**Kick-off: sub-micro servo, 3.7 g class**

Builders of small radio-controlled aircraft need a rotary position servo for ailerons, elevators and rudders, in models where every gram counts. We plan 500,000 a year.

**Performance**
- Mass: 3.7 g without lead and plug.
- Travel: 180 degrees, commanded by pulses of 0.5 to 2.5 ms at 50 Hz.
- Supply: 4.8 V from the receiver, about 1 W at stall.
- Stall torque 59 mN m; unloaded speed 500 degrees per second.
- Steady work: 2 N on a pushrod, 10 mm from the output axis.
- A blocked control surface must not strip the drive when the servo stalls.
- Free play at the output under 2 degrees, or the surface flutters.

**Fit**
- The body drops into a frame cut-out of 20.5 x 9 mm and is held by two screws at 23.5 mm centres.
- At most 31 mm over the mounting points, 14 mm below the frame's upper face and 12 mm above it.
- The output takes the standard horn of this class: 20 V teeth, 3.9 mm over the tips, with a screw on the axis. Builders press horns on by thumb, so allow 30 N along the axis.
- The lead ends in a three-way JR-type plug for 0.64 mm square pins at 2.54 mm pitch. It must survive a 10 N pull at the body.

**Environment**
It works inside the airframe, in damp air but out of rain, with vibration from the propeller.

**Who makes it**
We are a components maker with our own lines and toolroom, so dedicated tooling is welcome and assembly must suit a line with simple fixtures. In house and at regular suppliers we have machining, gear cutting, presswork, casting, sintering, plastics and rubber moulding, wire and sheet forming, printing, finishing and electronics assembly. Motors, sensors, fasteners and connectors can come from catalogues.

---

Heights are measured from the frame's upper face, where the ears rest. Positions along the case are measured from its middle.

## What the aircraft asks of 3.7 g

1. **Load cases.** Steady work is 2 N x 10 mm = 20 mN m, a third of the 59 mN m stall. Stall sizes the teeth and stops. The 30 N thumb push sizes the axial path, which must not run through a delicate sensor.

2. **Motor.** I take a 6 x 10 mm coreless motor: 21,000 rpm free, 0.4 mN m and 0.2 A at stall, 1.2 g. Stall draws 4.8 V x 0.2 A = 0.96 W. A 7 mm motor of the same length would weigh about 1.2 x 49/36 = 1.6 g, and the 0.4 g extra breaks the mass target.

## Fitting 226 : 1 into an 8.5 mm case

3. **Ratio.** At 65% efficiency, 59 mN m needs 59 / (0.4 x 0.65) = 227. The speed allows at most 21,000 / 83.3 rpm = 252. Five spur meshes of 27/8, 32/9, 33/9, 19/9 and 17/7 give 226.
   - Four meshes lose. With the last kept at 17/7 for strength, the other three need 4.5 each. A 9-tooth pinion of module 0.2 then drives a 41-tooth wheel of 8.2 mm pitch diameter, and the case is 7.1 mm wide inside.

4. **Folded train.** The centre distances are 3.5, 4.1, 4.2, 4.2 and 4.2 mm. In a row they span 20.2 mm, the whole case length before any wheel radius. So the train stands on four axes and folds back and forth between the first two:
   - output and third gear at -5.5
   - second and fourth gears at -1.3, on a long pin
   - first gear at 2.8, on a short pin
   - motor at 6.3

   The first gear runs wheel up, so its wheel lies between the second and fourth wheels with 0.25 mm to each.

5. **Teeth that grow with the load.** Tooth force at the output is 59 / 2.975 = 20 N. Module rises from 0.2 to 0.35 and face width from 0.65 mm on the second wheel to 3.3 mm on the output. A 25 degree pressure angle and positive shift thicken the roots of the 7- to 9-tooth pinions. I estimate at most 48 MPa at a root in acetal (yield 65), 34 in nylon (45 damp) and 60 in glass-filled nylon (110 damp).

6. **Materials in pairs.** Acetal meets nylon at every mesh, greased. The pinion and second gear are PA6; the first, third and output gears are acetal. The fourth gear carries the 20 N on seven teeth, so it is PA6-GF30.

7. **A forgiving motor mesh.** The motor is glued wherever its nose lies in its pilot, and a tight mesh there would eat into 0.4 mN m. This mesh gets 0.04 mm of backlash and 0.05 mm of tip clearance.

## One shaft for sensing, one path for the thumb

8. **Sensor under the output.** A 6.2 mm potentiometer with a 1.1 mm brass shaft sits on the output axis. The third gear runs free on that shaft, which saves a pin. The shaft's D end is gripped by 0.05 mm in the output gear, so the sensor follows without lost motion.

9. **Thrust bypasses the sensor.** A push lands on the third gear's hub, then on a pad of the gear floor. The drawn gaps close after 0.08 mm and the sensor has 0.1 mm of end play, so the margin is only 0.02 mm, and it depends on how high the press sets the output gear on the shaft. The hub face is about 2.5 mm², so 30 N gives 12 MPa.

10. **Stops.** A tab on the output gear meets two ribs under the roof, 5 degrees past each end of travel. At stall the force is 59 / 2.9 = 20 N on 1.05 x 0.51 mm, or 38 MPa.

## A case that sets four axes

11. **Three parts, split across the output axis.** A case halved along its middle plane would put every gear axis on the seam, and each bore would be two half-bores. Here one floor in the middle case places both pins, the motor's nose and the sensor's bush. The top cover steadies the upper ends.

12. **One round seat in the cover.** The long pin's seat sets the cover along the case. The short pin and a peg stand in slots with 0.12 mm of room each way, so a difference in shrinkage does not bend the pins.

13. **Thin PA6 walls.** Walls are 0.6 to 0.7 mm. At 0.9 mm the inside would be 6.7 mm wide, and the third wheel is 6.88 mm. PA6 fills thin walls and is tough.

14. **Depth.** Below the ears lie 1.8 mm to the floor's underside, 10 mm of motor, 0.1 mm of clearance and 0.7 mm of wall: 12.6 mm.

15. **Ears on the top cover.** The horn's side load passes from turret to ears in one moulding.

## Lead and electronics

16. **Board beside the motor.** An 11 x 6.9 x 0.8 mm board lies under the potentiometer, whose pins solder straight into it. A tab 4.1 mm wide reaches 1.4 mm further, over the lead's exit. The board carries a PIC12F1501 controller and a DRV8838 bridge (1.8 A against 0.2 A).

17. **Two pinches hold the lead.** The three 0.9 mm cores are squeezed by 0.2 mm against the board over a weir, and again against its tab on the bottom cover's end wall. They are there to keep a pull off the solder joints; how much still gets through isn't shown yet.

18. **A fold inside the outline.** Under the lead, the end wall stands 1.4 mm inside the case's end. The lead folds down in front of it and takes 0.45 mm of bend and 0.9 mm of core, 1.35 mm in all, so the servo drops straight into the cut-out. Led straight out with its top 4.3 mm above the base, it would need √(20.2² + 5.8²) = 21.0 mm in a frame 1.5 mm thick, even tilted, lead end first.

## Making it at 500,000 a year

- **Case parts, gears and pinion:** injection moulded. The case parts have half a degree of draft and need no side cores.
- **Gear gates:** each sits in a well, so its stub cannot touch the next wheel. The thin second wheel has a shallow well, and a groove in the floor takes the rest.
- **Board:** etched FR4, populated by reflow in panels.
- **Label:** die-cut PET film.
- **Bought:** motor, potentiometer, two hardened 0.8 mm pins, two 1 x 15 screws, plug and contacts, wire.

## Assembly order

1. Glue the potentiometer into the middle case from below.
2. Press the pinion on the motor. Glue the motor in from below; the 2.35 mm pinion hub passes the 3.02 mm pilot hole.
3. Press in both pins.
4. Drop on the second, first, third and fourth gears, and grease them.
5. Back the sensor shaft with an anvil and press on the output gear, tab pointing away from the motor. The press stops at a fixed height, so the third gear stays free.
6. Fit the top cover.
7. Fit the board with its lead; solder the sensor's pins and the motor's wires.
8. Lay in the lead, fit the bottom cover and drive two screws up into the top cover.
9. Fit the label and plug, then test.

For service, peel off the label, which crosses the lower joint, and undo the two screws; the glued motor and sensor stay with the middle case.

## Check against the brief

The model does not yet include the changes that the missed target calls for: it still has the looser bearing fits and the larger backlash in the last mesh.

| Target | Verdict |
|---|---|
| 3.7 g | To be tested: estimated at 3.7 g, no margin |
| 180 degrees | Met: stops at ±95 |
| Pulse command | To be tested with the firmware |
| 4.8 V, about 1 W | Met: 4.8 V x 0.21 A = 1.0 W, board included |
| 59 mN m stall | To be tested: 0.4 x 226 x 0.65 = 59, no margin |
| 500 deg/s | To be tested: 21,000 / 226 gives 560 before friction |
| 2 N at 10 mm | Torque met, a third of stall; wear to be tested |
| Stall without stripping | To be tested: small margin in the acetal and nylon teeth |
| Free play under 2 degrees | **Missed**: about 2.6 estimated at the drawn sizes, mostly bearing play. Before release the output's journal and the fourth gear's bore need closer fits and narrower limits, and the last mesh less backlash, until even the widest bores in damp nylon stay under 2 degrees; the added friction may cost stall torque, which has no margin |
| Cut-out 20.5 x 9, screws at 23.5 | Met: the body is 20.2 x 8.6 with label, the lead folds down inside that outline, and the holes are at 23.5 |
| 31 / 14 / 12 mm | Met: 27.8 / 12.6 / 10.5 |
| Horn and receiver | Met: 20 V teeth over 3.9 mm with an axial screw hole; three sockets at 2.54 mm for 0.64 mm pins |
| 30 N push | To be tested: 12 MPa on the hub is low against acetal's 65, but two sums come first: the bending of the floor, 0.65 mm under the pad and 0.35 mm where the groove crosses the sensor's pocket, and the height tolerances against the sensor's 0.02 mm margin |
| 10 N lead pull | To be tested: the grip of the two pinches needs a pull test |
| Damp air, vibration | To be tested: the case has no seals |
| 500,000 a year | Not shown yet: moulding without side cores suits the volume, and the case parts and gears go in straight from above or below, but mould cavities, cycle times and the line's fixtures and pace have to be worked out |

**Trade-offs, two of them still open**
- There is no clutch, so a hand that forces the horn strips teeth. Open: the buyer must be asked whether the drive has to survive that.
- Gear bores and pin seats must be corrected to 0.01 mm after the first shots.
- Under load the play opens the centres, and the contact ratio falls to about 1.1.
- The floor is only 0.35 mm thick where the groove crosses the sensor's pocket. Open: if the sum for the 30 N push fails there, the floor must be thickened.

design.py (build123d, millimetres) builds the pieces and their assembly, and ends with product, the parts list, where each made piece names the folder of its shop programs. Its other words: bodies: what moves as one, the first standing still; joins: how the copies of a body hold; joints: a tree, each at 0 in the pose drawn; couples: gears, screws, belts and cables; cables: drawn only; order: each copy with the way it comes from, and how far; show: about six seconds of the product at work; part_of: the larger machine; yearly: how many are made in a year; spec: the ratings, loads, sizes and flows of such a product; drives: what moves each axis; tools: tool points with their payload; tolerances: datums, sizes and fits that matter, by piece. Part 1 of 2:

FILE: design.py
"""Sub-micro rotary servo, 3.7 g: three-part case, coreless motor, five spur meshes, potentiometer, control board, lead and plug."""
import math
from collections import namedtuple

from build123d import *


# The servo's own frame: X along the case, Y through its thickness, Z along the output; Z = 0 is the seam under the ears.

# ---- Case
CASE_L, CASE_W, CORNER_R = 20.2, 8.5, 0.7
WALL, GEAR_WALL = 0.7, 0.6  # the thinner one beside and over the gears
DRAFT = 0.5
EDGE_R = 0.2
INSIDE_R = 0.15
BASE_Z, SEAM_Z, DECK_Z, ROOF_Z = -12.6, -8.3, 4.7, 7.6
FIT = 0.05  # a side, where one part enters another
PILOT_PLAY = 0.02  # on the diameter, where a pilot sets the centres of gears
FLOAT = 0.12  # room for shrinkage, each way along the case, where the top cover meets the peg, the lip and the short pin
CLEAR = 0.1  # between faces that must not bear on each other
LEAD_IN, FINE_LEAD_IN = 0.1, 0.05  # chamfers of small bores and pins
EAR_T, EAR_SIDE_X, EAR_TIP_X, EAR_CORNER_R, EAR_EDGE_R = 1.0, 12.0, 13.9, 0.8, 0.15
EAR_PITCH, EAR_HOLE, EAR_ROOT_R = 23.5, 2.0, 0.3
TURRET_R = 4.45
TURRET_ROOM_R = 3.8
LOBE_W, LOBE_END_X, LOBE_R = 5.0, 1.2, 1.6
CREST_W, CREST_H, CREST_START_X, CREST_END_X = 2.0, 0.3, -2.6, 0.9  # the low tongue on the lobe
CREST_R, DIMPLE_D, DIMPLE_DEPTH = 0.15, 1.1, 0.08
BOSS_D, BOSS_H, BOSS_R = 2.2, 0.6, 0.4
CREASE_X, DECK_FALL, DECK_END_R = 3.6, 1.0, 0.9  # beyond the crease the deck falls by this angle
FLOOR_Z, CEILING_Z = -1.15, -1.8  # upper and under side of the gear floor, which is sunk into the middle case
LIP_Z, LIP_X = 0.8, 8.7  # a lip at the motor's end of that floor
FOOT_Z = -11.0  # below it the bottom cover's columns are wider
UNDER_ROOF_Z = ROOF_Z - GEAR_WALL
LABEL_L, LABEL_W, LABEL_T, LABEL_R, LABEL_Z = 15.6, 10.0, 0.1, 0.5, -5.4

# ---- Screws: two on one diagonal; on the other a peg for each cover
SCREW_D, SCREW_L, SCREW_HEAD_D, SCREW_HEAD_H = 1.0, 15, 1.9, 0.83
SCREW_X, SCREW_Y = 9.0, 3.15
SCREW_HOLE, PILOT_D, PILOT_DEPTH = 1.1, 0.8, 3.8
COLUMN_R, COLUMN_FOOT_R = 1.0, 1.35
NOTCH_R, NOTCH_DEPTH = 1.05, 0.85
PEG_D, TOP_PEG_D, PEG_H = 1.1, 0.9, 1.0
SCREWS = [(SCREW_X, SCREW_Y), (-SCREW_X, -SCREW_Y)]
BOTTOM_PEG, TOP_PEG = PEGS = [(SCREW_X, -SCREW_Y), (-SCREW_X, SCREW_Y)]

# ---- Gear train, from the motor on; 226 : 1 in all
WORKING_DEPTH, TIP_CLEARANCE, ROOT_ROUND, BACKLASH = 1.9, 0.15, 0.45, 0.05  # in modules
# Shift and addendum are the pinion's, in modules; the wheel has that shift negative, and the rest of the working depth.
GearPair = namedtuple("GearPair", "module pinion wheel shift addendum backlash tip_clearance", defaults=(BACKLASH, TIP_CLEARANCE))
# The motor is glued anywhere within its pilot's play and a tight spot would brake it, so its mesh has more room; the added backlash comes off the wheel
MESH_1 = GearPair(0.2, 8, 27, 0.3, 0.9, backlash=0.2, tip_clearance=0.25)
MESH_2 = GearPair(0.2, 9, 32, 0.35, 0.85)
MESH_3 = GearPair(0.2, 9, 33, 0.35, 0.85)
MESH_4 = GearPair(0.3, 9, 19, 0.3, 0.95)
MESH_5 = GearPair(0.35, 7, 17, 0.25, 0.95)
PRESSURE_ANGLE = 25
# At stall the last three meshes carry 4.1, 9.3 and 20 N. Where one tooth bears it alone, its root sees at most 48 MPa in acetal (yield 65),
# 34 in nylon (45 when damp) and 60 in glass-filled nylon (110 when damp).
SECOND_FACE, FAST_FACE, SLOW_FACE, OUTPUT_FACE = 0.65, 1.25, 1.4, 3.3
# Under load the play opens the centres by about 0.04, which leaves each mesh a contact ratio of 1.1; the output's free play is 2.6 degrees.
# The gears' core pins and the case's seats are corrected to 0.01 after the first shots.
BORE_PLAY, PIN_PRESS, SEAT_PLAY = 0.03, 0.02, 0.01  # on the diameter: in the gears, the floor and the top cover
# Limits under and over the drawn size: the pins' press seats, and the small and the wide bores that set the gears' centres
PRESS_BAND, BORE_BAND, WIDE_BORE_BAND = [-0.05, 0.01], [-0.02, 0.04], [-0.02, 0.06]
# Each thrust face has END_PLAY, so two wheels that overlap come closer by 0.16 at most.
WHEEL_GAP, FLOOR_GAP, END_PLAY, HUB_H = 0.25, 0.15, 0.04, 0.1
LEVEL_1 = FLOOR_Z + FLOOR_GAP  # undersides of the four levels of wheels
LEVEL_2 = LEVEL_1 + SECOND_FACE + WHEEL_GAP
LEVEL_3 = LEVEL_2 + FAST_FACE + WHEEL_GAP
LEVEL_4 = LEVEL_3 + SLOW_FACE + WHEEL_GAP
GEARS_TOP = LEVEL_4 + OUTPUT_FACE
# Each wheel's gate leaves a vestige of 0.5 at most, in a well as deep; the thin second wheel has a shallow well, and a groove in the floor takes the rest
GATE_WELL_D, GATE_WELL_DEPTH, SHALLOW_WELL_DEPTH = 0.9, 0.5, 0.2
GATE_GROOVE_D, GATE_GROOVE_DEPTH = 3.6, 0.3
PIN_D, LONG_PIN_L, SHORT_PIN_L, LONG_PIN_Z, SHORT_PIN_Z = 0.8, 10, 6, -2.7, -1.75
COLLAR_D, FLOOR_COLLAR_D = 1.8, 1.4
THRUST_PAD_R, THRUST_PAD_W, THRUST_PAD_ARC = 1.1, 0.7, 240  # under the third gear, open toward the second
PINION_HUB_D, PINION_HUB_H, PINION_FACE = 2.35, 0.6, FAST_FACE + 2 * WHEEL_GAP
PINION_Z = LEVEL_2 - WHEEL_GAP - PINION_HUB_H


def centres(mesh):
    return mesh.module * (mesh.pinion + mesh.wheel) / 2


def ratio(mesh):
    return mesh.wheel / mesh.pinion


def wheel_tip_r(mesh):
    return mesh.module * (mesh.wheel / 2 - mesh.shift + WORKING_DEPTH - mesh.addendum)


def pinion_root_r(mesh):
    return centres(mesh) - wheel_tip_r(mesh) - mesh.module * mesh.tip_clearance


def gate_well(mesh):
    """X and depth of the gate's well in the flat face of that mesh's wheel; it lies just outside the thrust face."""
    thrust_r = {
        MESH_1: COLLAR_D / 2,
        MESH_2: FLOOR_COLLAR_D / 2,
        MESH_3: THRUST_PAD_R + THRUST_PAD_W,
        MESH_4: pinion_root_r(MESH_3),
        MESH_5: pinion_root_r(MESH_4),
    }[mesh]
    return -(thrust_r + CLEAR + GATE_WELL_D / 2), SHALLOW_WELL_DEPTH if mesh == MESH_2 else GATE_WELL_DEPTH


OUTPUT_X = -5.5
LONG_PIN_X = OUTPUT_X + centres(MESH_5)
SHORT_PIN_X = LONG_PIN_X + centres(MESH_2)
MOTOR_X = SHORT_PIN_X + centres(MESH_1)

# ---- Output
SPLINE_D, SPLINE_LEAD_IN, TIP_Z, HORN_SCREW_HOLE, JOURNAL_D = 3.9, 0.15, 10.5, 1.2, 4.0
SPLINE_TEETH, SPLINE_DEPTH, SERRATION_LAND, HORN_SCREW_DEPTH = 20, 0.25, 0.15, 3.4  # the land in pitches
JOURNAL_PLAY, SHOULDER_D = 0.04, 4.5
SOCKET_GRIP, SOCKET_SPARE = 0.05, 0.3  # on the potentiometer's D end, and beyond its tip and its step
TRAVEL, OVERTRAVEL = 180, 5
RATED_TORQUE, STALL_TORQUE = 0.02, 0.059  # N m
HORN_R = 10  # where the rod hangs in a horn
TAB_R, TAB_ARC, STOP_ARC = 3.4, 2 * 360 / MESH_5.wheel, 20  # the tab fills two tooth gaps that never mesh

# ---- Motor and potentiometer
MOTOR_D, MOTOR_L, MOTOR_SHAFT_D, MOTOR_SHAFT_OUT = 6, 10, 0.7, 3.2
MOTOR_NOSE_D, MOTOR_NOSE_H, MOTOR_EDGE_R, MOTOR_CAP_D, MOTOR_CAP_H = 3.0, 0.5, 0.4, 5.4, 1.0
MOTOR_WIRE_D, MOTOR_WIRE_LOOP_X = 0.4, 0.0  # two flying leads leave the side of the brush cap
MOTOR_POCKET_DEPTH, GLUE_PLAY, BEARING_PLAY = 3.0, 0.1, 0.02
MOTOR_KNURL_D, KNURL_TEETH, KNURL_DEPTH, KNURL_BITE = 0.75, 12, 0.06, 0.07  # the grooves take what the crests displace: the pinion's bore grows by 1.5%
POT_D, POT_H, POT_BUSH_D, POT_BUSH_H, POT_KEY_W, POT_KEY_H = 6.2, 2.4, 2.0, 0.4, 1.0, 0.35
POT_SHAFT_D, POT_SHAFT_TOP, POT_FLAT, POT_FLAT_L = 1.1, 6.2, 0.8, 1.8  # across the flat, which faces the key at the middle of the track
POT_COLLAR_D, POT_COLLAR_H, POT_END_PLAY = 1.5, 0.2, 0.1  # under the collar and over the riveted end, more than the output gear can float
POT_PIN_X, POT_PIN_PITCH, POT_PIN_D, POT_PIN_L = 1.4, 1.27, 0.4, 4.5
POT_POCKET_DEPTH, CRADLE_WALL, POCKET_LEAD_IN, POCKET_CORNER = 2.2, 0.7, 0.3, 0.25

# ---- Control board: it lies in the middle case's mouth, beside the motor
BOARD_X, BOARD_L, BOARD_W, BOARD_T = -2.4, 11.0, 6.9, 0.8
BOARD_TOP = SEAM_Z + BOARD_T
WIRE_HOLE, POT_PIN_HOLE = 0.5, 0.6
LEAD_PADS = [(-5.3, side * 1.1) for side in (1, 0, -1)]  # ground, plus, pulse
POT_PADS = [(OUTPUT_X + POT_PIN_X, side * POT_PIN_PITCH) for side in (1, 0, -1)]  # ground, wiper, plus
MOTOR_PADS = [(2.15, side * 2.5) for side in (1, -1)]  # red lead, blue lead
RIB_X, RIB_Y, RIB_W = 0.3, 3.0, 0.6  # ribs on the wide walls hold the board by its edges

# ---- Lead and plug; the plug takes the receiver's three 0.64 square pins at 2.54 pitch (JR type)
CORE_D = 0.9
LEAD_NOTCH_W, LEAD_PINCH = 3.0, 0.2
WEIR_X, WEIR_T, EXIT_X = -6.4, 0.8, -8.7  # the ribbon is pinched under the board on a weir and on the set-back end wall, whose outer face is at EXIT_X
PLUG_L, PLUG_W, PLUG_T, PLUG_PITCH = 14, 7.9, 2.7, 2.54
PLUG_GRIP_L, PLUG_GRIP_W, PLUG_BEVEL = 5.2, 8.6, 0.5
CAVITY_W, PLUG_FRONT_WALL, PIN_ENTRY = 1.8, 0.9, 1.0
CONTACT_W, CONTACT_T, CONTACT_BOX_L, CONTACT_CRIMP_L, CONTACT_GAP = 1.75, 0.15, 5.0, 5.5, 0.6
CONTACT_Z = PLUG_L - PLUG_FRONT_WALL - CONTACT_BOX_L
COIL_AT, COIL_HEADING, COIL_DIP, COIL_R, COIL_PHASE = (-18.3, 10.1, 7.5), 215, 6, 3.85, -36
# how far the ribbon has come along the coil's axis at each quarter turn
COIL_STATIONS = [0.5, 1.1, 2.0, 5.0, 7.9, 9.3, 10.2, 12.3, 14.0, 14.2, 14.6, 18.0, 20.8, 21.5, 21.0, 22.5, 25.0, 25.2, 25.4, 27.7]
LEAD_SAG_AT, LEAD_SAG_WAY, LEAD_SAG_ACROSS = (-15.2, 13.6, 3.0), (-1, -0.2, -0.1), (0, -0.8, 0.6)  # between case and coil
LEAD_RISE_AT, LEAD_RISE_WAY = (-42.0, -3.6, 1.5), (-0.7, 0.7, 0.2)  # between coil and plug
PLUG_AT, PLUG_HEADING, PLUG_ROLL = (-45.9, -0.6), 55, 18


def case_outline():
    with BuildSketch() as outline:
        RectangleRounded(CASE_L, CASE_W, CORNER_R)
    return outline.sketch


def rib_outline(x, side):
    """A rib on a wide wall."""
    with BuildSketch() as outline:
        with Locations((x, side * RIB_Y)):
            Rectangle(RIB_W, (CASE_W - WALL) / 2 - RIB_Y, align=(Align.CENTER, Align.MIN if side > 0 else Align.MAX))
    return outline.sketch


def room_outline(inset=0.0, column_r=COLUMN_R, width=CASE_W - 2 * WALL):
    """The inside of the case, with a screw column in each corner."""
    with BuildSketch() as outline:
        Rectangle(CASE_L - 2 * WALL - 2 * inset, width - 2 * inset)
        with GridLocations(2 * (SCREW_X + column_r), 2 * (SCREW_Y + column_r), 2, 2):
            RectangleRounded(4 * column_r + 2 * inset, 4 * column_r + 2 * inset, column_r + inset, mode=Mode.SUBTRACT)
    return outline.sketch


def turret_outline(radius=TURRET_R, inset=0.0):
    """The turret, cut flat by the wide faces, and its lobe."""
    with BuildSketch() as outline:
        with Locations((OUTPUT_X, 0)):
            Circle(radius)
            RectangleRounded(LOBE_END_X - OUTPUT_X - inset, LOBE_W - 2 * inset, LOBE_R - inset, align=(Align.MIN, Align.CENTER))
        Rectangle(CASE_L, CASE_W - 2 * inset, mode=Mode.INTERSECT)
    return outline.sketch


def drafted(outline, z, height, end_r=0.0):
    """A prism from z, up or down, that narrows by the draft; end_r rounds the edges of its far end."""
    with BuildPart() as prism:
        extrude(at_height(z) * outline, amount=height, dir=(0, 0, 1))
        sides = [face for face in prism.faces() if abs(face.normal_at().Z) < 0.5]
        draft(sides, Plane.XY.offset(z), math.copysign(DRAFT, height))
        if end_r:
            fillet(prism.faces().sort_by(Axis.Z)[-1 if height > 0 else 0].edges(), end_r)
    return prism.part


def sector(r0, r1, middle, arc):
    """Part of a ring round the origin."""
    with BuildSketch() as outline:
        with BuildLine():
            inner = CenterArc((0, 0), r0, middle - arc / 2, arc)
            outer = CenterArc((0, 0), r1, middle - arc / 2, arc)
            Line(inner @ 0, outer @ 0)
            Line(inner @ 1, outer @ 1)
        make_face()
    return outline.sketch


def polar(r, angle):
    return r * math.cos(angle), r * math.sin(angle)


def gear_outline(mesh, teeth, shift, addendum, thinning, phase):
    """Involute teeth with round roots; the first stands phase pitches from +X."""
    module, alpha, pitch = mesh.module, math.radians(PRESSURE_ANGLE), math.tau / teeth
    r_pitch = module * teeth / 2
    r_base, r_tip = r_pitch * math.cos(alpha), r_pitch + module * (shift + addendum)
    r_root = r_tip - module * (WORKING_DEPTH + mesh.tip_clearance)
    half_at_base = (math.pi / 2 + 2 * shift * math.tan(alpha) - thinning) / teeth + math.tan(alpha) - alpha
    r_foot = r_root + ROOT_ROUND * module
    first, last = (math.sqrt(max(r / r_base, 1) ** 2 - 1) for r in (r_foot, r_tip))
    rolls = [first + (last - first) * k / 4 for k in range(5)]
    flank = [(r_base * math.hypot(1, roll), half_at_base - roll + math.atan(roll)) for roll in rolls]
    if r_foot < r_base:
        flank[0] = (r_foot, half_at_base)
    edges = []
    for k in range(teeth):
        middle = (k + phase) * pitch
        rising = [polar(r, middle - half) for r, half in flank]
        falling = [polar(r, middle + half) for r, half in reversed(flank)]
        edges += [
            Edge.make_spline([Vector(p) for p in rising]),
            Edge.make_three_point_arc(rising[-1], polar(r_tip, middle), falling[0]),
            Edge.make_spline([Vector(p) for p in falling]),
            Edge.make_three_point_arc(falling[-1], polar(r_root, middle + pitch / 2), polar(r_foot, middle + pitch - flank[0][1])),
        ]
    return Face(Wire(edges))


def pinion_outline(mesh):
    """A tooth points along +X."""
    return gear_outline(mesh, mesh.pinion, mesh.shift, mesh.addendum, BACKLASH / 2, 0)


def wheel_outline(mesh):
    """A gap points along +X."""
    return gear_outline(mesh, mesh.wheel, -mesh.shift, WORKING_DEPTH - mesh.addendum, mesh.backlash - BACKLASH / 2, 0.5)


def serrated_outline(diameter, teeth, depth):
    """V teeth with a narrow land at crest and root."""
    pitch, r_crest, r_root = math.tau / teeth, diameter / 2, diameter / 2 - depth
    lands = [
        Edge.make_three_point_arc(*(polar(r, (middle + side * SERRATION_LAND / 2) * pitch) for side in (-1, 0, 1)))
        for k in range(teeth)
        for r, middle in ((r_crest, k), (r_root, k + 0.5))
    ]
    flanks = [Edge.make_line(land @ 1, after @ 0) for land, after in zip(lands, lands[1:] + lands[:1])]
    return Face(Wire(lands + flanks))


def flatted_outline(grip=0.0):
    """The potentiometer's D end, or a socket that grips it; the flat faces -X."""
    with BuildSketch() as outline:
        Circle((POT_SHAFT_D - grip) / 2)
        with Locations(((POT_SHAFT_D + grip) / 2 - POT_FLAT, 0)):
            Rectangle(POT_SHAFT_D, POT_SHAFT_D, align=(Align.MAX, Align.CENTER), mode=Mode.SUBTRACT)
    return outline.sketch


def at_height(z, x=0.0):
    return Pos(x, 0, z)


def mouths(part, diameter, *heights):
    """The round edges of that diameter at those heights."""
    rounds = part.edges().filter_by(GeomType.CIRCLE)
    return [e for e in rounds if abs(2 * e.radius - diameter) < 1e-3 and any(abs(e.arc_center.Z - z) < 1e-3 for z in heights)]


def mouth_at(part, *centre):
    """The edges of the opening round that point of a level face."""
    openings = [wire for face in part.faces().filter_by(Plane.XY) for wire in face.inner_wires()]
    return min(openings, key=lambda wire: (wire.bounding_box().center() - Vector(centre)).length).edges()


UP = (Align.CENTER, Align.CENTER, Align.MIN)
DOWN = (Align.CENTER, Align.CENTER, Align.MAX)


def make_top_cover():
    with BuildPart() as cover:
        add(drafted(case_outline(), 0, DECK_Z, EDGE_R))
        # the deck falls a little beyond its crease, and rounds off over the motor's end
        with BuildSketch(Plane.XZ) as side:
            end_z = DECK_Z - (CASE_L / 2 - CREASE_X) * math.tan(math.radians(DECK_FALL))
            Polygon((-CASE_L, 0), (CASE_L / 2, 0), (CASE_L / 2, end_z), (CREASE_X, DECK_Z), (-CASE_L, DECK_Z), align=None)
            fillet(side.vertices().group_by(Axis.X)[-1].sort_by(Axis.Y)[-1], DECK_END_R)
        extrude(amount=CASE_W, both=True, mode=Mode.INTERSECT)
        add(drafted(turret_outline(), 0, ROOF_Z, EDGE_R))
        # ears
        with BuildSketch(mode=Mode.PRIVATE) as ears:
            with BuildLine():
                Line((-EAR_SIDE_X, CASE_W / 2), (EAR_SIDE_X, CASE_W / 2))
                ThreePointArc((EAR_SIDE_X, CASE_W / 2), (EAR_TIP_X, 0), (EAR_SIDE_X, -CASE_W / 2))
                Line((EAR_SIDE_X, -CASE_W / 2), (-EAR_SIDE_X, -CASE_W / 2))
                ThreePointArc((-EAR_SIDE_X, -CASE_W / 2), (-EAR_TIP_X, 0), (-EAR_SIDE_X, CASE_W / 2))
            make_face()
            fillet(ears.vertices(), EAR_CORNER_R)
            with GridLocations(EAR_PITCH, 0, 2, 1):
                Circle(EAR_HOLE / 2, mode=Mode.SUBTRACT)
        add(drafted(ears.sketch, 0, EAR_T, EAR_EDGE_R))
        # radii at the ears' roots
        with BuildSketch(Plane.XZ):
            with Locations((0, EAR_T)):
                Rectangle(CASE_L + 2 * (EAR_ROOT_R - FIT), 2 * EAR_ROOT_R)
            with Locations((CASE_L / 2 + EAR_ROOT_R - FIT, EAR_T + EAR_ROOT_R), (FIT - CASE_L / 2 - EAR_ROOT_R, EAR_T + EAR_ROOT_R)):
                Circle(EAR_ROOT_R, mode=Mode.SUBTRACT)
        extrude(amount=CASE_W / 2 - CORNER_R, both=True)
        # tongue over the long pin, boss over the short one
        with BuildPart() as crest:
            with BuildSketch(Plane.XY.offset(ROOF_Z)):
                with Locations((CREST_END_X, 0)):
                    SlotOverall(CREST_END_X - CREST_START_X + CREST_W, CREST_W, align=(Align.MAX, Align.CENTER))
            extrude(amount=CREST_H)
            fillet(crest.edges().group_by(Axis.Z)[-1], CREST_R)
            with BuildSketch(Plane.XZ):
                Polygon((CREST_START_X, ROOF_Z), (LOBE_END_X, ROOF_Z), (LOBE_END_X, ROOF_Z + CREST_H), (LONG_PIN_X, ROOF_Z + CREST_H), align=None)
            extrude(amount=CREST_W, both=True, mode=Mode.INTERSECT)
            with Locations((CREST_END_X - CREST_W / 2, 0, ROOF_Z + CREST_H)):
                Hole(DIMPLE_D / 2, DIMPLE_DEPTH)
        with BuildPart() as boss:
            with Locations((SHORT_PIN_X, 0, DECK_Z - WALL)):
                Cylinder(BOSS_D / 2, WALL + BOSS_H, align=UP)
            fillet(boss.edges().sort_by(Axis.Z)[-1], BOSS_R)
        # gear room
        add(drafted(room_outline(width=CASE_W - 2 * GEAR_WALL), 0, DECK_Z - WALL, INSIDE_R), mode=Mode.SUBTRACT)
        add(drafted(turret_outline(TURRET_ROOM_R, GEAR_WALL), 0, UNDER_ROOF_Z, INSIDE_R), mode=Mode.SUBTRACT)
        with Locations((OUTPUT_X, 0, ROOF_Z)):
            Hole((JOURNAL_D + JOURNAL_PLAY) / 2, GEAR_WALL)
        chamfer(mouths(cover, JOURNAL_D + JOURNAL_PLAY, UNDER_ROOF_Z), FINE_LEAD_IN)
        # two stops for the output gear's tab
        for way in (1, -1):
            middle = 180 + way * (TRAVEL / 2 + OVERTRAVEL + TAB_ARC / 2 + STOP_ARC / 2)
            stop = sector(SHOULDER_D / 2 + CLEAR, TURRET_ROOM_R, middle, STOP_ARC)
            extrude(at_height(GEARS_TOP + CLEAR, OUTPUT_X) * stop, amount=UNDER_ROOF_Z - GEARS_TOP, dir=(0, 0, 1))
        # seats of the two pins, whose collars hold the gears down; the long pin's is round and sets the cover along the case,
        # the short pin's is a slot, whose flanks take the teeth's driving force
        for x, collar_z, under_z, pin_top, slotted in (
            (LONG_PIN_X, GEARS_TOP + CLEAR + END_PLAY, UNDER_ROOF_Z, LONG_PIN_Z + LONG_PIN_L, False),
            (SHORT_PIN_X, LEVEL_2 + FAST_FACE + END_PLAY, DECK_Z - WALL, SHORT_PIN_Z + SHORT_PIN_L, True),
        ):
            with Locations((x, 0, collar_z)):
                Cylinder(COLLAR_D / 2, under_z - collar_z, align=UP)
            with BuildSketch(Plane.XY.offset(collar_z)):
                with Locations((x, 0)):
                    if slotted:
                        SlotCenterToCenter(2 * FLOAT, PIN_D + SEAT_PLAY)
                    else:
                        Circle((PIN_D + SEAT_PLAY) / 2)
            extrude(amount=pin_top + CLEAR - collar_z, mode=Mode.SUBTRACT)
            chamfer(mouth_at(cover, x, 0, collar_z), LEAD_IN)
        # the short pin's collar gives way to the fourth gear
        with Locations((LONG_PIN_X, 0, 0)):
            Cylinder(wheel_tip_r(MESH_4) + FLOOR_GAP, DECK_Z - WALL, align=UP, mode=Mode.SUBTRACT)
        # pilot holes for the screws, and a core in the third column
        for places, bore in ((SCREWS, PILOT_D), ([BOTTOM_PEG], PEG_D + PILOT_PLAY)):
            with Locations(*places):
                Cone(bore / 2, bore / 2 - PILOT_DEPTH * math.tan(math.radians(DRAFT)), PILOT_DEPTH, align=UP, mode=Mode.SUBTRACT)
            chamfer(mouths(cover, bore, 0), LEAD_IN)
        # a slot in the fourth column takes the peg
        with BuildSketch(mode=Mode.PRIVATE) as peg_slot:
            with Locations(TOP_PEG):
                SlotCenterToCenter(2 * FLOAT, TOP_PEG_D + PILOT_PLAY)
        add(drafted(peg_slot.sketch, 0, PILOT_DEPTH), mode=Mode.SUBTRACT)
        chamfer(mouth_at(cover, *TOP_PEG, 0), LEAD_IN)
    return cover.part


def make_middle_case():
    with BuildPart() as case:
        add(drafted(case_outline(), SEAM_Z, -SEAM_Z))
        add(drafted(room_outline(), SEAM_Z, CEILING_Z - SEAM_Z, INSIDE_R), mode=Mode.SUBTRACT)
        # the gears' well ends at a lip, which sets the top cover across the case together with the peg, and stands clear of its end wall
        with BuildSketch(mode=Mode.PRIVATE) as well:
            add(room_outline())
            split(bisect_by=Plane.YZ.offset(LIP_X), keep=Keep.BOTTOM)
        add(drafted(well.sketch, 0, FLOOR_Z, INSIDE_R), mode=Mode.SUBTRACT)
        with BuildPart() as lip:
            with BuildSketch():
                with Locations((LIP_X, 0)):
                    Rectangle(CASE_L / 2 - WALL - FLOAT - LIP_X, 2 * (SCREW_Y - COLUMN_R - PILOT_PLAY), align=(Align.MIN, Align.CENTER))
            extrude(amount=LIP_Z)
            chamfer(lip.edges().group_by(Axis.Z)[-1], LEAD_IN)
        # the gears rest on two collars and a pad; a push on the output goes through the third gear's hub into that pad
        with Locations((LONG_PIN_X, 0, FLOOR_Z), (SHORT_PIN_X, 0, FLOOR_Z)):
            Cylinder(FLOOR_COLLAR_D / 2, FLOOR_GAP - END_PLAY, align=UP)
        with BuildPart() as pad:
            ring = sector(THRUST_PAD_R, THRUST_PAD_R + THRUST_PAD_W, 180, THRUST_PAD_ARC)
            extrude(at_height(FLOOR_Z, OUTPUT_X) * ring, amount=LEVEL_2 - END_PLAY - FLOOR_Z, dir=(0, 0, 1))
            fillet(pad.edges().group_by(Axis.Z)[-1].filter_by(GeomType.LINE), EDGE_R)
        # a groove round the long pin's collar clears the second gear's gate; the floor steps down under it
        with Locations((LONG_PIN_X, 0, CEILING_Z)):
            Cylinder(GATE_GROOVE_D / 2 + GEAR_WALL, GATE_GROOVE_DEPTH, align=DOWN)
        with BuildSketch(Plane.XY.offset(FLOOR_Z)):
            with Locations((LONG_PIN_X, 0)):
                Circle(GATE_GROOVE_D / 2)
                Circle(FLOOR_COLLAR_D / 2, mode=Mode.SUBTRACT)
        extrude(amount=-GATE_GROOVE_DEPTH, mode=Mode.SUBTRACT)
        # a boss under each pin's seat
        for x, pin_z in ((LONG_PIN_X, LONG_PIN_Z), (SHORT_PIN_X, SHORT_PIN_Z)):
            with Locations((x, 0, CEILING_Z)):
                Cylinder(COLLAR_D / 2, CEILING_Z - pin_z + GEAR_WALL, align=DOWN)
        # pockets for the potentiometer and the motor
        for x, bore, depth in ((OUTPUT_X, POT_D + GLUE_PLAY, POT_POCKET_DEPTH), (MOTOR_X, MOTOR_D + GLUE_PLAY, MOTOR_POCKET_DEPTH)):
            with BuildPart() as cradle:
                with BuildSketch(Plane.XY.offset(CEILING_Z)):
                    with Locations((x, 0)):
                        Circle(bore / 2 + CRADLE_WALL)
                        Rectangle(CASE_W, CASE_W, align=(Align.MIN if x > 0 else Align.MAX, Align.CENTER))
                    RectangleRounded(CASE_L - WALL, CASE_W - WALL, CORNER_R, mode=Mode.INTERSECT)
                extrude(amount=-depth)
                with BuildPart(mode=Mode.SUBTRACT) as pocket:
                    with Locations((x, 0, CEILING_Z)):
                        Cylinder(bore / 2, depth, align=DOWN)
                    chamfer(mouths(pocket, bore, CEILING_Z), POCKET_CORNER)
                chamfer(mouths(cradle, bore, CEILING_Z - depth), POCKET_LEAD_IN)
            add(pocket.part, mode=Mode.SUBTRACT)
        with Locations((OUTPUT_X, 0, CEILING_Z)):
            Box(POT_D / 2 + POT_KEY_H + GLUE_PLAY, POT_KEY_W + GLUE_PLAY, POT_POCKET_DEPTH, align=(Align.MAX, Align.CENTER, Align.MAX), mode=Mode.SUBTRACT)
        # the floor centres the potentiometer by its bush and the motor by its nose, and the pins are pressed into it
        for x, pilot_d in ((OUTPUT_X, POT_BUSH_D), (MOTOR_X, MOTOR_NOSE_D)):
            with Locations((x, 0, FLOOR_Z)):
                Hole((pilot_d + PILOT_PLAY) / 2, FLOOR_Z - CEILING_Z)
            chamfer(mouths(case, pilot_d + PILOT_PLAY, CEILING_Z), LEAD_IN)
        with Locations((LONG_PIN_X, 0, LONG_PIN_Z), (SHORT_PIN_X, 0, SHORT_PIN_Z)):
            Cylinder((PIN_D - PIN_PRESS) / 2, SHORT_PIN_L, align=UP, mode=Mode.SUBTRACT)
        chamfer(mouths(case, PIN_D - PIN_PRESS, LEVEL_1 - END_PLAY), FINE_LEAD_IN)
        # the board lies against four ribs, between the columns and two longer ribs
        for x, end_z in (
            (COLUMN_R - SCREW_X + RIB_W / 2 - CLEAR, BOARD_TOP),
            (RIB_X, BOARD_TOP),
            (BOARD_X + BOARD_L / 2 + CLEAR + RIB_W / 2, SEAM_Z),
        ):
            add([drafted(rib_outline(x, side), CEILING_Z, end_z - CEILING_Z) for side in (1, -1)])
        # the long holes widen from the middle toward both ends
        mouth_d = SCREW_HOLE - SEAM_Z * math.tan(math.radians(DRAFT))
        with Locations(*[(x, y, SEAM_Z / 2) for x, y in SCREWS]):
            Cone(SCREW_HOLE / 2, mouth_d / 2, -SEAM_Z / 2, align=UP, mode=Mode.SUBTRACT)
            Cone(mouth_d / 2, SCREW_HOLE / 2, -SEAM_Z / 2, align=DOWN, mode=Mode.SUBTRACT)
        chamfer(mouths(case, mouth_d, SEAM_Z), LEAD_IN)
        # the other two columns are cored from one end and carry a peg at the other
        core_l = -SEAM_Z - WALL
        tip_d = mouth_d - 2 * core_l * math.tan(math.radians(DRAFT))
        with Locations(BOTTOM_PEG):
            Cone(tip_d / 2, mouth_d / 2, core_l, align=DOWN, mode=Mode.SUBTRACT)
        with Locations((*BOTTOM_PEG, SEAM_Z)):
            Cylinder(PEG_D / 2, PEG_H, align=DOWN)
        with Locations((*TOP_PEG, SEAM_Z)):
            Cone(mouth_d / 2, tip_d / 2, core_l, align=UP, mode=Mode.SUBTRACT)
        with Locations(TOP_PEG):
            Cylinder(TOP_PEG_D / 2, PEG_H, align=UP)
        chamfer(mouths(case, PEG_D, SEAM_Z - PEG_H) + mouths(case, TOP_PEG_D, PEG_H), EDGE_R)
    return case.part


def make_bottom_cover():
    """Z = 0 is its rim."""
    height, foot_z = SEAM_Z - BASE_Z, FOOT_Z - SEAM_Z
    with BuildPart() as cover:
        add(drafted(case_outline(), 0, -height, EDGE_R))
        # the columns widen round the screws' notches
        add(drafted(room_outline(), 0, foot_z), mode=Mode.SUBTRACT)
        add(drafted(room_outline(FIT, COLUMN_FOOT_R - FIT), foot_z, WALL - height - foot_z, INSIDE_R), mode=Mode.SUBTRACT)
        # two ribs and the weir hold the board up, and the weir's notch presses the lead against it
        add([drafted(rib_outline(RIB_X, side), WALL - height, height - WALL - FIT) for side in (1, -1)])
        with BuildPart() as weir:
            with BuildSketch(mode=Mode.PRIVATE) as weir_foot:
                with Locations((WEIR_X, 0)):
                    Rectangle(WEIR_T, CASE_W - WALL)
            add(drafted(weir_foot.sketch, WALL - height, height - WALL - FIT))
            with Locations((WEIR_X, 0, 0)):
                Box(2 * WEIR_T, LEAD_NOTCH_W, CORE_D - LEAD_PINCH, align=DOWN, mode=Mode.SUBTRACT)
            fillet(weir.edges().filter_by(Axis.Y).group_by(Axis.Z)[1], INSIDE_R)
        # the end wall under the lead is set back between the columns, and its notch presses the lead against the board's tab
        with BuildPart() as exit_wall:
            with BuildSketch(mode=Mode.PRIVATE) as exit_foot:
                with Locations((EXIT_X, 0)):
                    Rectangle(WALL, 2 * SCREW_Y, align=(Align.MIN, Align.CENTER))
            add(drafted(exit_foot.sketch, WALL - height, height - WALL - FIT))
            with Locations((EXIT_X, 0, 0)):
                Box(3 * WALL, LEAD_NOTCH_W, CORE_D - LEAD_PINCH, align=DOWN, mode=Mode.SUBTRACT)
            fillet(exit_wall.edges().filter_by(Axis.Y).group_by(Axis.Z)[1], INSIDE_R)
        # the screws' heads lie in two notched corners
        with BuildSketch(Plane.XY.offset(-height)):
            with Locations(*[(x + math.copysign(NOTCH_R, x), y + math.copysign(NOTCH_R, y)) for x, y in SCREWS]):
                RectangleRounded(4 * NOTCH_R, 4 * NOTCH_R, NOTCH_R)
        extrude(amount=NOTCH_DEPTH, mode=Mode.SUBTRACT)
        with Locations(*SCREWS):
            Hole(SCREW_HOLE / 2, height)
        chamfer(mouths(cover, SCREW_HOLE, NOTCH_DEPTH - height), LEAD_IN)
        socket_r, socket_l = PEG_D / 2 + FIT, height - WALL
        with Locations(*PEGS):
            Cone(socket_r - socket_l * math.tan(math.radians(DRAFT)), socket_r, socket_l, align=DOWN, mode=Mode.SUBTRACT)  # for the peg, and a core in the fourth column
        # in front of the set-back wall the case is open to the end and below, so the lead folds down inside the outline
        with BuildSketch(mode=Mode.PRIVATE) as recess:
            with Locations((EXIT_X - CLEAR, 0)):
                Rectangle(3 * WALL, LEAD_NOTCH_W, align=(Align.MAX, Align.CENTER))
        add(drafted(recess.sketch, 0, -height), mode=Mode.SUBTRACT)
    return cover.part


def compound_gear(driven, driving, face, height, shaft_d, hub=0.0):
    """A wheel on Z = 0 with the next mesh's pinion on it, free on its shaft; a hub ends the pinion where another gear rests on it"""
    with BuildPart() as gear:
        extrude(wheel_outline(driven), amount=face)
        extrude(at_height(face) * pinion_outline(driving), amount=height - face - hub)
        if hub:
            with Locations((0, 0, height)):
                Cylinder(pinion_root_r(driving) - PILOT_PLAY, hub, align=DOWN)
        Hole((shaft_d + BORE_PLAY) / 2, height)
        chamfer(mouths(gear, shaft_d + BORE_PLAY, 0, height), FINE_LEAD_IN)
        well_x, well_depth = gate_well(driven)
        with Locations((well_x, 0, 0)):
            Cylinder(GATE_WELL_D / 2, well_depth, align=UP, mode=Mode.SUBTRACT)
    return gear.part


def make_first_gear():
    return compound_gear(MESH_1, MESH_2, FAST_FACE, LEVEL_2 + FAST_FACE - LEVEL_1, PIN_D)


def make_second_gear():
    return compound_gear(MESH_2, MESH_3, SECOND_FACE, LEVEL_3 - END_PLAY - LEVEL_1, PIN_D, HUB_H)


def make_third_gear():
    return compound_gear(MESH_3, MESH_4, FAST_FACE, LEVEL_4 - END_PLAY - LEVEL_2, POT_SHAFT_D, HUB_H)


def make_fourth_gear():
    return compound_gear(MESH_4, MESH_5, SLOW_FACE, GEARS_TOP + CLEAR - LEVEL_3, PIN_D)


def make_motor_pinion():
    """It is pressed hub first onto the motor's knurl"""
    bore = MOTOR_KNURL_D - KNURL_BITE
    with BuildPart() as pinion:
        Cylinder(PINION_HUB_D / 2, PINION_HUB_H, align=UP)
        extrude(at_height(PINION_HUB_H) * pinion_outline(MESH_1), amount=PINION_FACE)
        Hole(bore / 2, PINION_HUB_H + PINION_FACE)
        chamfer(mouths(pinion, bore, 0), LEAD_IN)
    return pinion.part


def make_output_gear():
    """Z = 0 is the underside of its teeth."""
    shoulder_z, spline_z, tip_z = UNDER_ROOF_Z - END_PLAY - LEVEL_4, ROOF_Z + CLEAR - LEVEL_4, TIP_Z - LEVEL_4
    with BuildPart() as gear:
        # the spline takes the 3.9 horn of the sub-micro class: 20 V teeth, 3.9 over their tips
        extrude(at_height(spline_z) * serrated_outline(SPLINE_D, SPLINE_TEETH, SPLINE_DEPTH), amount=tip_z - spline_z)
        with BuildPart(mode=Mode.INTERSECT) as envelope:
            Cylinder(SHOULDER_D / 2, tip_z, align=UP)
            chamfer(envelope.edges().sort_by(Axis.Z)[-1], (SHOULDER_D - SPLINE_D) / 2 + SPLINE_LEAD_IN)
        Cylinder(JOURNAL_D / 2, spline_z, align=UP)
        with Locations((0, 0, tip_z)):
            Hole(HORN_SCREW_HOLE / 2, HORN_SCREW_DEPTH)
        chamfer(mouths(gear, HORN_SCREW_HOLE, tip_z), LEAD_IN)
        # wheel, thrust shoulder and stop tab
        extrude(wheel_outline(MESH_5), amount=OUTPUT_FACE)
        Cylinder(SHOULDER_D / 2, shoulder_z, align=UP)
        extrude(sector(JOURNAL_D / 2, TAB_R, 180, TAB_ARC), amount=shoulder_z, dir=(0, 0, 1))
        well_x, well_depth = gate_well(MESH_5)
        with Locations((well_x, 0, 0)):
            Cylinder(GATE_WELL_D / 2, well_depth, align=UP, mode=Mode.SUBTRACT)
        # the socket's flat faces the tab, so the middle of the track lies midway between the stops; the shaft never bottoms in it
        socket_l, socket_r = POT_SHAFT_TOP + SOCKET_SPARE - LEVEL_4, (POT_SHAFT_D + PILOT_PLAY) / 2
        extrude(flatted_outline(SOCKET_GRIP), amount=socket_l, mode=Mode.SUBTRACT)
        Cylinder(socket_r, socket_l - POT_FLAT_L, align=UP, mode=Mode.SUBTRACT)
        with Locations((0, 0, socket_l - POT_FLAT_L)):
            Cone(socket_r, 0, socket_r, align=UP, mode=Mode.SUBTRACT)  # leads the flat in
        chamfer(mouths(gear, 2 * socket_r, 0), FINE_LEAD_IN)
    return gear.part


def make_control_board():
    with BuildPart() as board:
        with BuildSketch():
            with Locations((BOARD_X, 0)):
                Rectangle(BOARD_L, BOARD_W)
            # a tab between the columns covers the lead's exit
            with Locations((WALL + CLEAR - CASE_L / 2, 0)):
                Rectangle(BOARD_L / 2, 2 * (SCREW_Y - COLUMN_R - CLEAR), align=(Align.MIN, Align.CENTER))
            with Locations(*LEAD_PADS, *MOTOR_PADS):
                Circle(WIRE_HOLE / 2, mode=Mode.SUBTRACT)
            with Locations(*POT_PADS):
                Circle(POT_PIN_HOLE / 2, mode=Mode.SUBTRACT)
        extrude(amount=BOARD_T)
    return board.part


def make_label():
    """Self-adhesive film over the lower seam."""
    with BuildPart() as label:
        with BuildSketch():
            RectangleRounded(LABEL_L, LABEL_W, LABEL_R)
        extrude(amount=LABEL_T)
    return label.part


def make_motor_can():
    """Steel tube, magnet on its carrier and brush cap; the front face is Z = 0."""
    tube, front, magnet_r, magnet_end, cap = 0.3, 0.8, 2.0, 7.0, 1.3
    with BuildPart() as can:
        Cylinder(MOTOR_D / 2, MOTOR_L - MOTOR_CAP_H, align=DOWN)
        fillet(can.edges().sort_by(Axis.Z)[-1], MOTOR_EDGE_R)
        with Locations((0, 0, -MOTOR_L)):
            Cylinder(MOTOR_CAP_D / 2, MOTOR_CAP_H, align=UP)
        Cylinder(MOTOR_NOSE_D / 2, MOTOR_NOSE_H, align=UP)
        with Locations((0, 0, -front)):
            Cylinder(MOTOR_D / 2 - tube, MOTOR_L - front - cap, align=DOWN, mode=Mode.SUBTRACT)
            Cylinder(magnet_r, magnet_end - front, align=DOWN)
        Hole((MOTOR_SHAFT_D + BEARING_PLAY) / 2, MOTOR_L - cap / 3)
    return can.part


def make_motor_rotor():
    """Shaft with its knurled end, commutator, flange and hollow winding."""
    winding_r, winding_t, winding_start, flange_z, flange_t, commutator_r, commutator_l = 2.55, 0.4, 1.1, -7.1, 0.7, 0.7, 0.8
    knurl_z = PINION_Z - CEILING_Z
    with BuildPart() as rotor:
        extrude(at_height(knurl_z) * serrated_outline(MOTOR_KNURL_D, KNURL_TEETH, KNURL_DEPTH), amount=MOTOR_SHAFT_OUT - knurl_z)
        with Locations((0, 0, knurl_z)):
            Cylinder(MOTOR_SHAFT_D / 2, knurl_z + MOTOR_L - MOTOR_NOSE_H, align=DOWN)
        with Locations((0, 0, flange_z)):
            Cylinder(winding_r, flange_t, align=DOWN)
            Cylinder(commutator_r, flange_t + commutator_l, align=DOWN)
        with BuildSketch(Plane.XY.offset(flange_z)):
            Circle(winding_r)
            Circle(winding_r - winding_t, mode=Mode.SUBTRACT)
        extrude(amount=-flange_z - winding_start)
    return rotor.part


def make_potentiometer_body():
    """The front face is Z = 0."""
    with BuildPart() as body:
        Cylinder(POT_D / 2, POT_H, align=DOWN)
        chamfer(body.edges().sort_by(Axis.Z)[-1], POCKET_LEAD_IN)
        Box(POT_D / 2 + POT_KEY_H, POT_KEY_W, POT_H, align=(Align.MAX, Align.CENTER, Align.MAX))
        Cylinder(POT_BUSH_D / 2, POT_BUSH_H, align=UP)
        Hole((POT_SHAFT_D + BEARING_PLAY) / 2, POT_H)
        with Locations(*[(x - OUTPUT_X, y, -POT_H) for x, y in POT_PADS]):
            Cylinder(POT_PIN_D / 2, POT_PIN_L, align=DOWN)
    return body.part


def make_potentiometer_shaft():
    """The third gear turns on it and the output gear sits on its D end; a collar and the riveted rear end keep it in the body."""
    tip_z = POT_SHAFT_TOP - CEILING_Z
    with BuildPart() as shaft:
        extrude(at_height(tip_z - POT_FLAT_L) * flatted_outline(), amount=POT_FLAT_L)
        chamfer(shaft.edges().group_by(Axis.Z)[-1], LEAD_IN)
        with Locations((0, 0, -POT_H - POT_END_PLAY)):
            Cylinder(POT_SHAFT_D / 2, POT_END_PLAY + POT_H + tip_z - POT_FLAT_L, align=UP)
            Cylinder(POT_COLLAR_D / 2, POT_COLLAR_H, align=DOWN)
        with Locations((0, 0, POT_BUSH_H + POT_END_PLAY)):
            Cylinder(POT_COLLAR_D / 2, POT_COLLAR_H, align=UP)
    return shaft.part


def make_pin(length):
    """Hardened and ground steel pin."""
    with BuildPart() as pin:
        Cylinder(PIN_D / 2, length, align=UP)
        chamfer(pin.edges().filter_by(GeomType.CIRCLE), FINE_LEAD_IN)
    return pin.part


def make_case_screw():
    """Pan-head screw for plastics, with a cross recess."""
    crown_r, point_l, point_d, recess_l, recess_w, recess_depth = 0.4, 0.8, 0.2, 1.1, 0.25, 0.45
    with BuildPart() as screw:
        Cylinder(SCREW_HEAD_D / 2, SCREW_HEAD_H, align=UP)
        fillet(screw.edges().sort_by(Axis.Z)[-1], crown_r)
        Cylinder(SCREW_D / 2, SCREW_L - point_l, align=DOWN)
        with Locations((0, 0, -SCREW_L)):
            Cone(point_d / 2, SCREW_D / 2, point_l, align=UP)
        with Locations((0, 0, SCREW_HEAD_H)):
            Box(recess_l, recess_w, recess_depth, align=DOWN, mode=Mode.SUBTRACT)
            Box(recess_w, recess_l, recess_depth, align=DOWN, mode=Mode.SUBTRACT)
    return screw.part


def make_plug_housing():
    """The cores enter at Z = 0, the receiver's pins at the far end; +Y is the face with the two bevels."""
    window_l, latch_w, barb_l, barb_h, dimple_z, dimple_d, dimple_depth = 4.0, 1.1, 0.7, 0.28, 4.0, 1.0, 0.2
    with BuildPart() as plug:
        Box(PLUG_W, PLUG_T, PLUG_L, align=UP)
        chamfer(plug.edges().filter_by(Axis.Z).group_by(Axis.Y)[-1], PLUG_BEVEL)
        Box(PLUG_GRIP_W, PLUG_T, PLUG_GRIP_L, align=UP)
        with Locations(Plane.XZ.offset(-PLUG_T / 2) * Pos(0, dimple_z)):
            Hole(dimple_d / 2, dimple_depth)
        with GridLocations(PLUG_PITCH, 0, 3, 1):
            Box(CAVITY_W, CAVITY_W, PLUG_L - PLUG_FRONT_WALL, align=UP, mode=Mode.SUBTRACT)
            Box(PIN_ENTRY, PIN_ENTRY, PLUG_L, align=UP, mode=Mode.SUBTRACT)
        # a latch in a window of the underside stands behind each contact
        with Locations((0, -PLUG_T / 2, PLUG_GRIP_L)):
            with GridLocations(PLUG_PITCH, 0, 3, 1):
                Box(CAVITY_W, PLUG_T, window_l, align=UP, mode=Mode.SUBTRACT)
                Box(latch_w, (PLUG_T - CAVITY_W) / 2, CONTACT_Z - PLUG_GRIP_L, align=(Align.CENTER, Align.MIN, Align.MIN))
        with Locations((0, -CAVITY_W / 2, CONTACT_Z)):
            with GridLocations(PLUG_PITCH, 0, 3, 1):
                Box(latch_w, barb_h, barb_l, align=(Align.CENTER, Align.MIN, Align.MAX))
    return plug.part


def make_plug_contact():
    """A socket for a 0.64 square pin on Z = 0, with its crimp barrel behind it"""
    with BuildPart() as contact:
        with BuildSketch():
            Rectangle(CONTACT_W, CONTACT_W)
            Rectangle(CONTACT_GAP, CONTACT_GAP, mode=Mode.SUBTRACT)
        extrude(amount=CONTACT_BOX_L)
        with BuildSketch():
            Circle(CORE_D / 2 + CONTACT_T)
            Circle(CORE_D / 2, mode=Mode.SUBTRACT)
        extrude(amount=-CONTACT_CRIMP_L)
    return contact.part


SERVO = Location((0, 0, CASE_W / 2), (90, 0, 0))
PLUG_HEIGHT = PLUG_GRIP_W / 2 * math.sin(math.radians(PLUG_ROLL)) + PLUG_T / 2 * math.cos(math.radians(PLUG_ROLL))
PLUG = Pos(*PLUG_AT, PLUG_HEIGHT) * Rot(Z=PLUG_HEADING) * Rot(Y=PLUG_ROLL) * Rot(Z=180) * Rot(X=90)
SCREW_Z = BASE_Z + NOTCH_DEPTH
LABEL = SERVO * Pos(0, CASE_W / 2, SEAM_Z) * Rot(X=DRAFT - 90) * Pos(0, SEAM_Z - LABEL_Z, 0)
OUT, BACK = [0, -1, 0], [0, 1, 0]


def spot(x, y, z, frame=SERVO):
    """A point of the servo, or of the plug, in the product's frame."""
    return list((frame * Pos(x, y, z)).position)


def lead_core(side, finish):
    """One core of the ribbon, from its pad over the weir and the set-back wall, down and through five loose turns to its contact; side 1 is ground, -1 the pulse."""
    pad_x, pad_y = LEAD_PADS[1 - side]
    outward = Vector(-1, 0, 0)
    coil = Plane(Pos(COIL_AT) * Rot(Z=COIL_HEADING) * Rot(Y=90 + COIL_DIP) * Rot(Z=-90))
    into_plug, across_plug = Plane(PLUG).z_dir, Plane(PLUG).x_dir
    path = [
        (Vector(spot(pad_x, pad_y, SEAM_Z - CORE_D / 2)), outward),
        (Vector(spot(WEIR_X, side * CORE_D, SEAM_Z - CORE_D / 2)), outward),
        (Vector(spot(EXIT_X, side * CORE_D, SEAM_Z - CORE_D / 2)), outward),
        (Vector(spot(EXIT_X - CORE_D, side * CORE_D, SEAM_Z - 1.5 * CORE_D)), Vector(BACK)),
        (Vector(spot(EXIT_X - CORE_D, side * CORE_D, BASE_Z)), Vector(BACK)),
        (Vector(LEAD_SAG_AT) + Vector(LEAD_SAG_ACROSS) * side * CORE_D, Vector(LEAD_SAG_WAY)),
    ]
    for k, along in enumerate(COIL_STATIONS):
        angle = math.radians(COIL_PHASE + 90 * k)
        radial = coil.x_dir * math.cos(angle) - coil.y_dir * math.sin(angle)
        advance = (COIL_STATIONS[min(k + 1, len(COIL_STATIONS) - 1)] - COIL_STATIONS[max(k - 1, 0)]) / 2
        tangent = (radial.cross(coil.z_dir) * COIL_R * math.pi / 2 + coil.z_dir * advance).normalized()
        path.append((coil.origin + coil.z_dir * along + radial * COIL_R + tangent.cross(radial) * side * CORE_D, tangent))
    path.append((Vector(LEAD_RISE_AT) + across_plug * side * (CORE_D + PLUG_PITCH) / 2, Vector(LEAD_RISE_WAY)))
    path += [(Vector(spot(side * PLUG_PITCH, 0, z, PLUG)), into_plug) for z in (0, CONTACT_Z - CONTACT_CRIMP_L / 2)]
    return {"d": CORE_D, "finish": finish, "through": [["case", list(point), list(way.normalized())] for point, way in path]}

def motor_wire(side, finish):
    """From the brush cap to its pad, with a loop of slack for soldering."""
    pad_x, pad_y = MOTOR_PADS[side < 0]
    near_y, z, bend_r = side * MOTOR_WIRE_D / 2, CEILING_Z - MOTOR_L + MOTOR_CAP_H / 2, 4 * MOTOR_WIRE_D
    loop_r = 3 * MOTOR_WIRE_D
    path = [
        (spot(MOTOR_X - MOTOR_CAP_D / 2, near_y, z), [-1, 0, 0]),
        (spot(MOTOR_WIRE_LOOP_X, near_y, z), [-1, 0, 0]),
        (spot(MOTOR_WIRE_LOOP_X - loop_r, near_y + side * loop_r, z), [0, 0, side]),
        (spot(MOTOR_WIRE_LOOP_X, near_y + 2 * side * loop_r, z), [1, 0, 0]),
        (spot(pad_x, pad_y, z + bend_r), OUT),
        (spot(pad_x, pad_y, SEAM_Z), OUT),
    ]
    return {"d": MOTOR_WIRE_D, "finish": finish, "through": [["case", point, way] for point, way in path]}


def shaft(name, x, **more):
    return {"name": name, "type": "hinge", "on": "case", "moves": name, "at": spot(x, 0, LEVEL_2), "axis": OUT, **more}


def gearing(follows, drive, mesh, pinion, wheel):
    return {"follows": follows, "drive": drive, "ratio": -ratio(mesh), "between": [pinion, wheel]}


def banded(*features):
    """The round fits of a piece, each as a point on its axis, its diameter and its band."""
    return {"features": [{"at": list(at), "d": d, "size": band} for at, d, band in features]}


def put(*copies, way, travel=15):
    return {"put": list(copies), "from": way, "travel": travel}


if __name__ == "__main__":
    screw, contact = make_case_screw(), make_plug_contact()
    assembly = Compound(children=[
        SERVO * make_middle_case(),  # Middle case-1
        SERVO * make_top_cover(),  # Top cover-1
        SERVO * Pos(0, 0, SEAM_Z) * make_bottom_cover(),  # Bottom cover-1
        SERVO * Pos(OUTPUT_X, 0, LEVEL_4) * make_output_gear(),  # Output gear-1
        SERVO * Pos(LONG_PIN_X, 0, LEVEL_3) * Rot(Z=180) * make_fourth_gear(),  # Fourth gear-1
        SERVO * Pos(OUTPUT_X, 0, LEVEL_2) * make_third_gear(),  # Third gear-1
        SERVO * Pos(LONG_PIN_X, 0, LEVEL_1) * Rot(Z=180) * make_second_gear(),  # Second gear-1
        SERVO * Pos(SHORT_PIN_X, 0, LEVEL_2 + FAST_FACE) * Rot(Y=180) * make_first_gear(),  # First gear-1
        SERVO * Pos(MOTOR_X, 0, PINION_Z) * Rot(Z=180 / MESH_1.pinion) * make_motor_pinion(),  # Motor pinion-1
        SERVO * Pos(LONG_PIN_X, 0, LONG_PIN_Z) * make_pin(LONG_PIN_L),  # Long pin-1
        SERVO * Pos(SHORT_PIN_X, 0, SHORT_PIN_Z) * make_pin(SHORT_PIN_L),  # Short pin-1
        SERVO * Pos(MOTOR_X, 0, CEILING_Z) * make_motor_can(),  # Motor can-1
        SERVO * Pos(MOTOR_X, 0, CEILING_Z) * make_motor_rotor(),  # Motor rotor-1
        SERVO * Pos(OUTPUT_X, 0, CEILING_Z) * make_potentiometer_body(),  # Potentiometer body-1
        SERVO * Pos(OUTPUT_X, 0, CEILING_Z) * make_potentiometer_shaft(),  # Potentiometer shaft-1
        SERVO * Pos(0, 0, SEAM_Z) * make_control_board(),  # Control board-1
        *[SERVO * Pos(x, y, SCREW_Z) * Rot(X=180) * screw for x, y in SCREWS],  # Case screw
        LABEL * make_label(),  # Label-1
        PLUG * make_plug_housing(),  # Plug housing-1
        *[PLUG * Pos(side * PLUG_PITCH, 0, CONTACT_Z) * contact for side in (1, 0, -1)],  # Plug contact
    ])

MOTOR = "coreless motor 6 x 10, shaft 0.7 with knurled end, two flying leads, 4.8 V, 21000 rpm, stall 0.4 mN m at 0.2 A"
POTENTIOMETER = "servo potentiometer 5k linear, 6.2 mm, 220 deg, three solder pins, brass shaft 1.1 with collar 1.5 and D end"
SERVO_PLUG = "JR servo plug, 3 crimp sockets at 2.54 pitch, 3 A"
product = {
    "name": "Sub-micro servo, 3.7 g",
    "yearly": 500000,
    "part_of": "radio-controlled model aircraft",
    "pieces": {
        "Top cover": {"folder": "top_cover", "material": "PA6", "finish": "black plastic"},
        "Middle case": {"folder": "middle_case", "material": "PA6", "finish": "black plastic"},
        "Bottom cover": {"folder": "bottom_cover", "material": "PA6", "finish": "black plastic"},
        # The gears run greased, acetal on nylon at each mesh; the fourth gear, which bears most, is glass-filled
        "Output gear": {"folder": "output_gear", "material": "acetal (POM)", "finish": "white plastic"},
        "Fourth gear": {"folder": "fourth_gear", "material": "PA6-GF30", "finish": "white plastic"},
        "Third gear": {"folder": "third_gear", "material": "acetal (POM)", "finish": "white plastic"},
        "Second gear": {"folder": "second_gear", "material": "PA6", "finish": "white plastic"},
        "First gear": {"folder": "first_gear", "material": "acetal (POM)", "finish": "white plastic"},
        "Motor pinion": {"folder": "motor_pinion", "material": "PA6", "finish": "white plastic"},
        "Control board": {"folder": "control_board", "material": "FR4", "finish": "green"},
        "Label": {"folder": "label", "material": "PET", "finish": "black plastic"},
        "Long pin": {"bought": f"hardened ground pin {PIN_D} x {LONG_PIN_L}", "material": "stainless steel 420", "finish": "steel", "grams": 0.04},
        "Short pin": {"bought": f"hardened ground pin {PIN_D} x {SHORT_PIN_L}", "material": "stainless steel 420", "finish": "steel", "grams": 0.02},
        "Case screw": {"bought": f"TAPPING {SCREW_D:g}x{SCREW_L}"},
        "Motor can": {"bought": MOTOR, "material": "steel, nickel plated", "finish": "nickel", "grams": 1.0},
        "Motor rotor": {"bought": MOTOR, "material": "copper", "finish": "copper", "grams": 0.2},
        "Potentiometer body": {"bought": POTENTIOMETER, "material": "PBT-GF30", "finish": "black plastic", "grams": 0.2},
        "Potentiometer shaft": {"bought": POTENTIOMETER, "material": "brass C360", "finish": "brass", "grams": 0.09},
        "Plug housing": {"bought": SERVO_PLUG, "material": "PA6", "finish": "black plastic", "grams": 0.22},
        "Plug contact": {"bought": SERVO_PLUG, "material": "phosphor bronze", "finish": "gold", "grams": 0.07},
    },
    "bodies": {
        "case": ["Middle case-1"],
        "output": ["Output gear-1", "Potentiometer shaft-1"],
        "fourth gear": ["Fourth gear-1"],
        "third gear": ["Third gear-1"],
        "second gear": ["Second gear-1"],
        "first gear": ["First gear-1"],
        "rotor": ["Motor rotor-1", "Motor pinion-1"],
    },
    "joins": [
        ["Motor pinion-1", "Motor rotor-1", "press"],
        ["Output gear-1", "Potentiometer shaft-1", "press"],
        ["Potentiometer body-1", "Middle case-1", "glue"],
        ["Motor can-1", "Middle case-1", "glue"],
        ["Long pin-1", "Middle case-1", "press"],
        ["Short pin-1", "Middle case-1", "press"],
        ["Control board-1", "Potentiometer body-1", "solder"],
        ["Label-1", "Middle case-1", "glue"],
        ["Label-1", "Bottom cover-1", "glue"],
    ],
    "joints": [
        shaft("output", OUTPUT_X, range=[-TRAVEL / 2, TRAVEL / 2]),  # as commanded; the tab meets its stops an overtravel further on
        shaft("fourth gear", LONG_PIN_X),
        shaft("third gear", OUTPUT_X),
        shaft("second gear", LONG_PIN_X),
        shaft("first gear", SHORT_PIN_X),
        shaft("rotor", MOTOR_X),
    ],
    "couples": [
        gearing("fourth gear", "output", MESH_5, "Fourth gear-1", "Output gear-1"),
        gearing("third gear", "fourth gear", MESH_4, "Third gear-1", "Fourth gear-1"),
        gearing("second gear", "third gear", MESH_3, "Second gear-1", "Third gear-1"),
        gearing("first gear", "second gear", MESH_2, "First gear-1", "Second gear-1"),
        gearing("rotor", "first gear", MESH_1, "Motor pinion-1", "First gear-1"),
    ],
    # Stall: 0.4 mN m x 226 x 65% = 59 mN m. Free: 21000 rpm / 226 = 560 deg/s. The rated third of stall is for steady work.
    "drives": [{"joint": "output", "by": ["Motor can-1", "Motor rotor-1"], "rated": RATED_TORQUE, "peak": STALL_TORQUE, "speed": 500, "brake": False}],
    "tools": [{"on": "Output gear-1", "at": spot(OUTPUT_X - HORN_R, 0, TIP_Z), "payload_kg": 0.2}],
    # One rail: 4.8 V from the receiver, 0.21 A at stall, by the plug (3 A) and the red and brown cores (30 AWG) to J1 of the board.
    # Command: pulses of 0.5 to 2.5 ms at 50 Hz, by the yellow core and R1 to the controller U1 (PIC12F1501).
    # Motor: driven by the H-bridge U2 (DRV8838, 1.8 A), by its red and blue leads; the bridge shorts it between pulses, which damps the loop.
    # Potentiometer: fed from the rail and read by U1; its three pins are soldered into the board.
    # There is no brake, fan or stop button: the receiver's switch cuts the rail.
    "cables": [
        lead_core(1, "#8a4a32 plastic"),
        lead_core(0, "#e8381c plastic"),
        lead_core(-1, "#f5b800 plastic"),
        motor_wire(1, "red plastic"),
        motor_wire(-1, "blue plastic"),
    ],
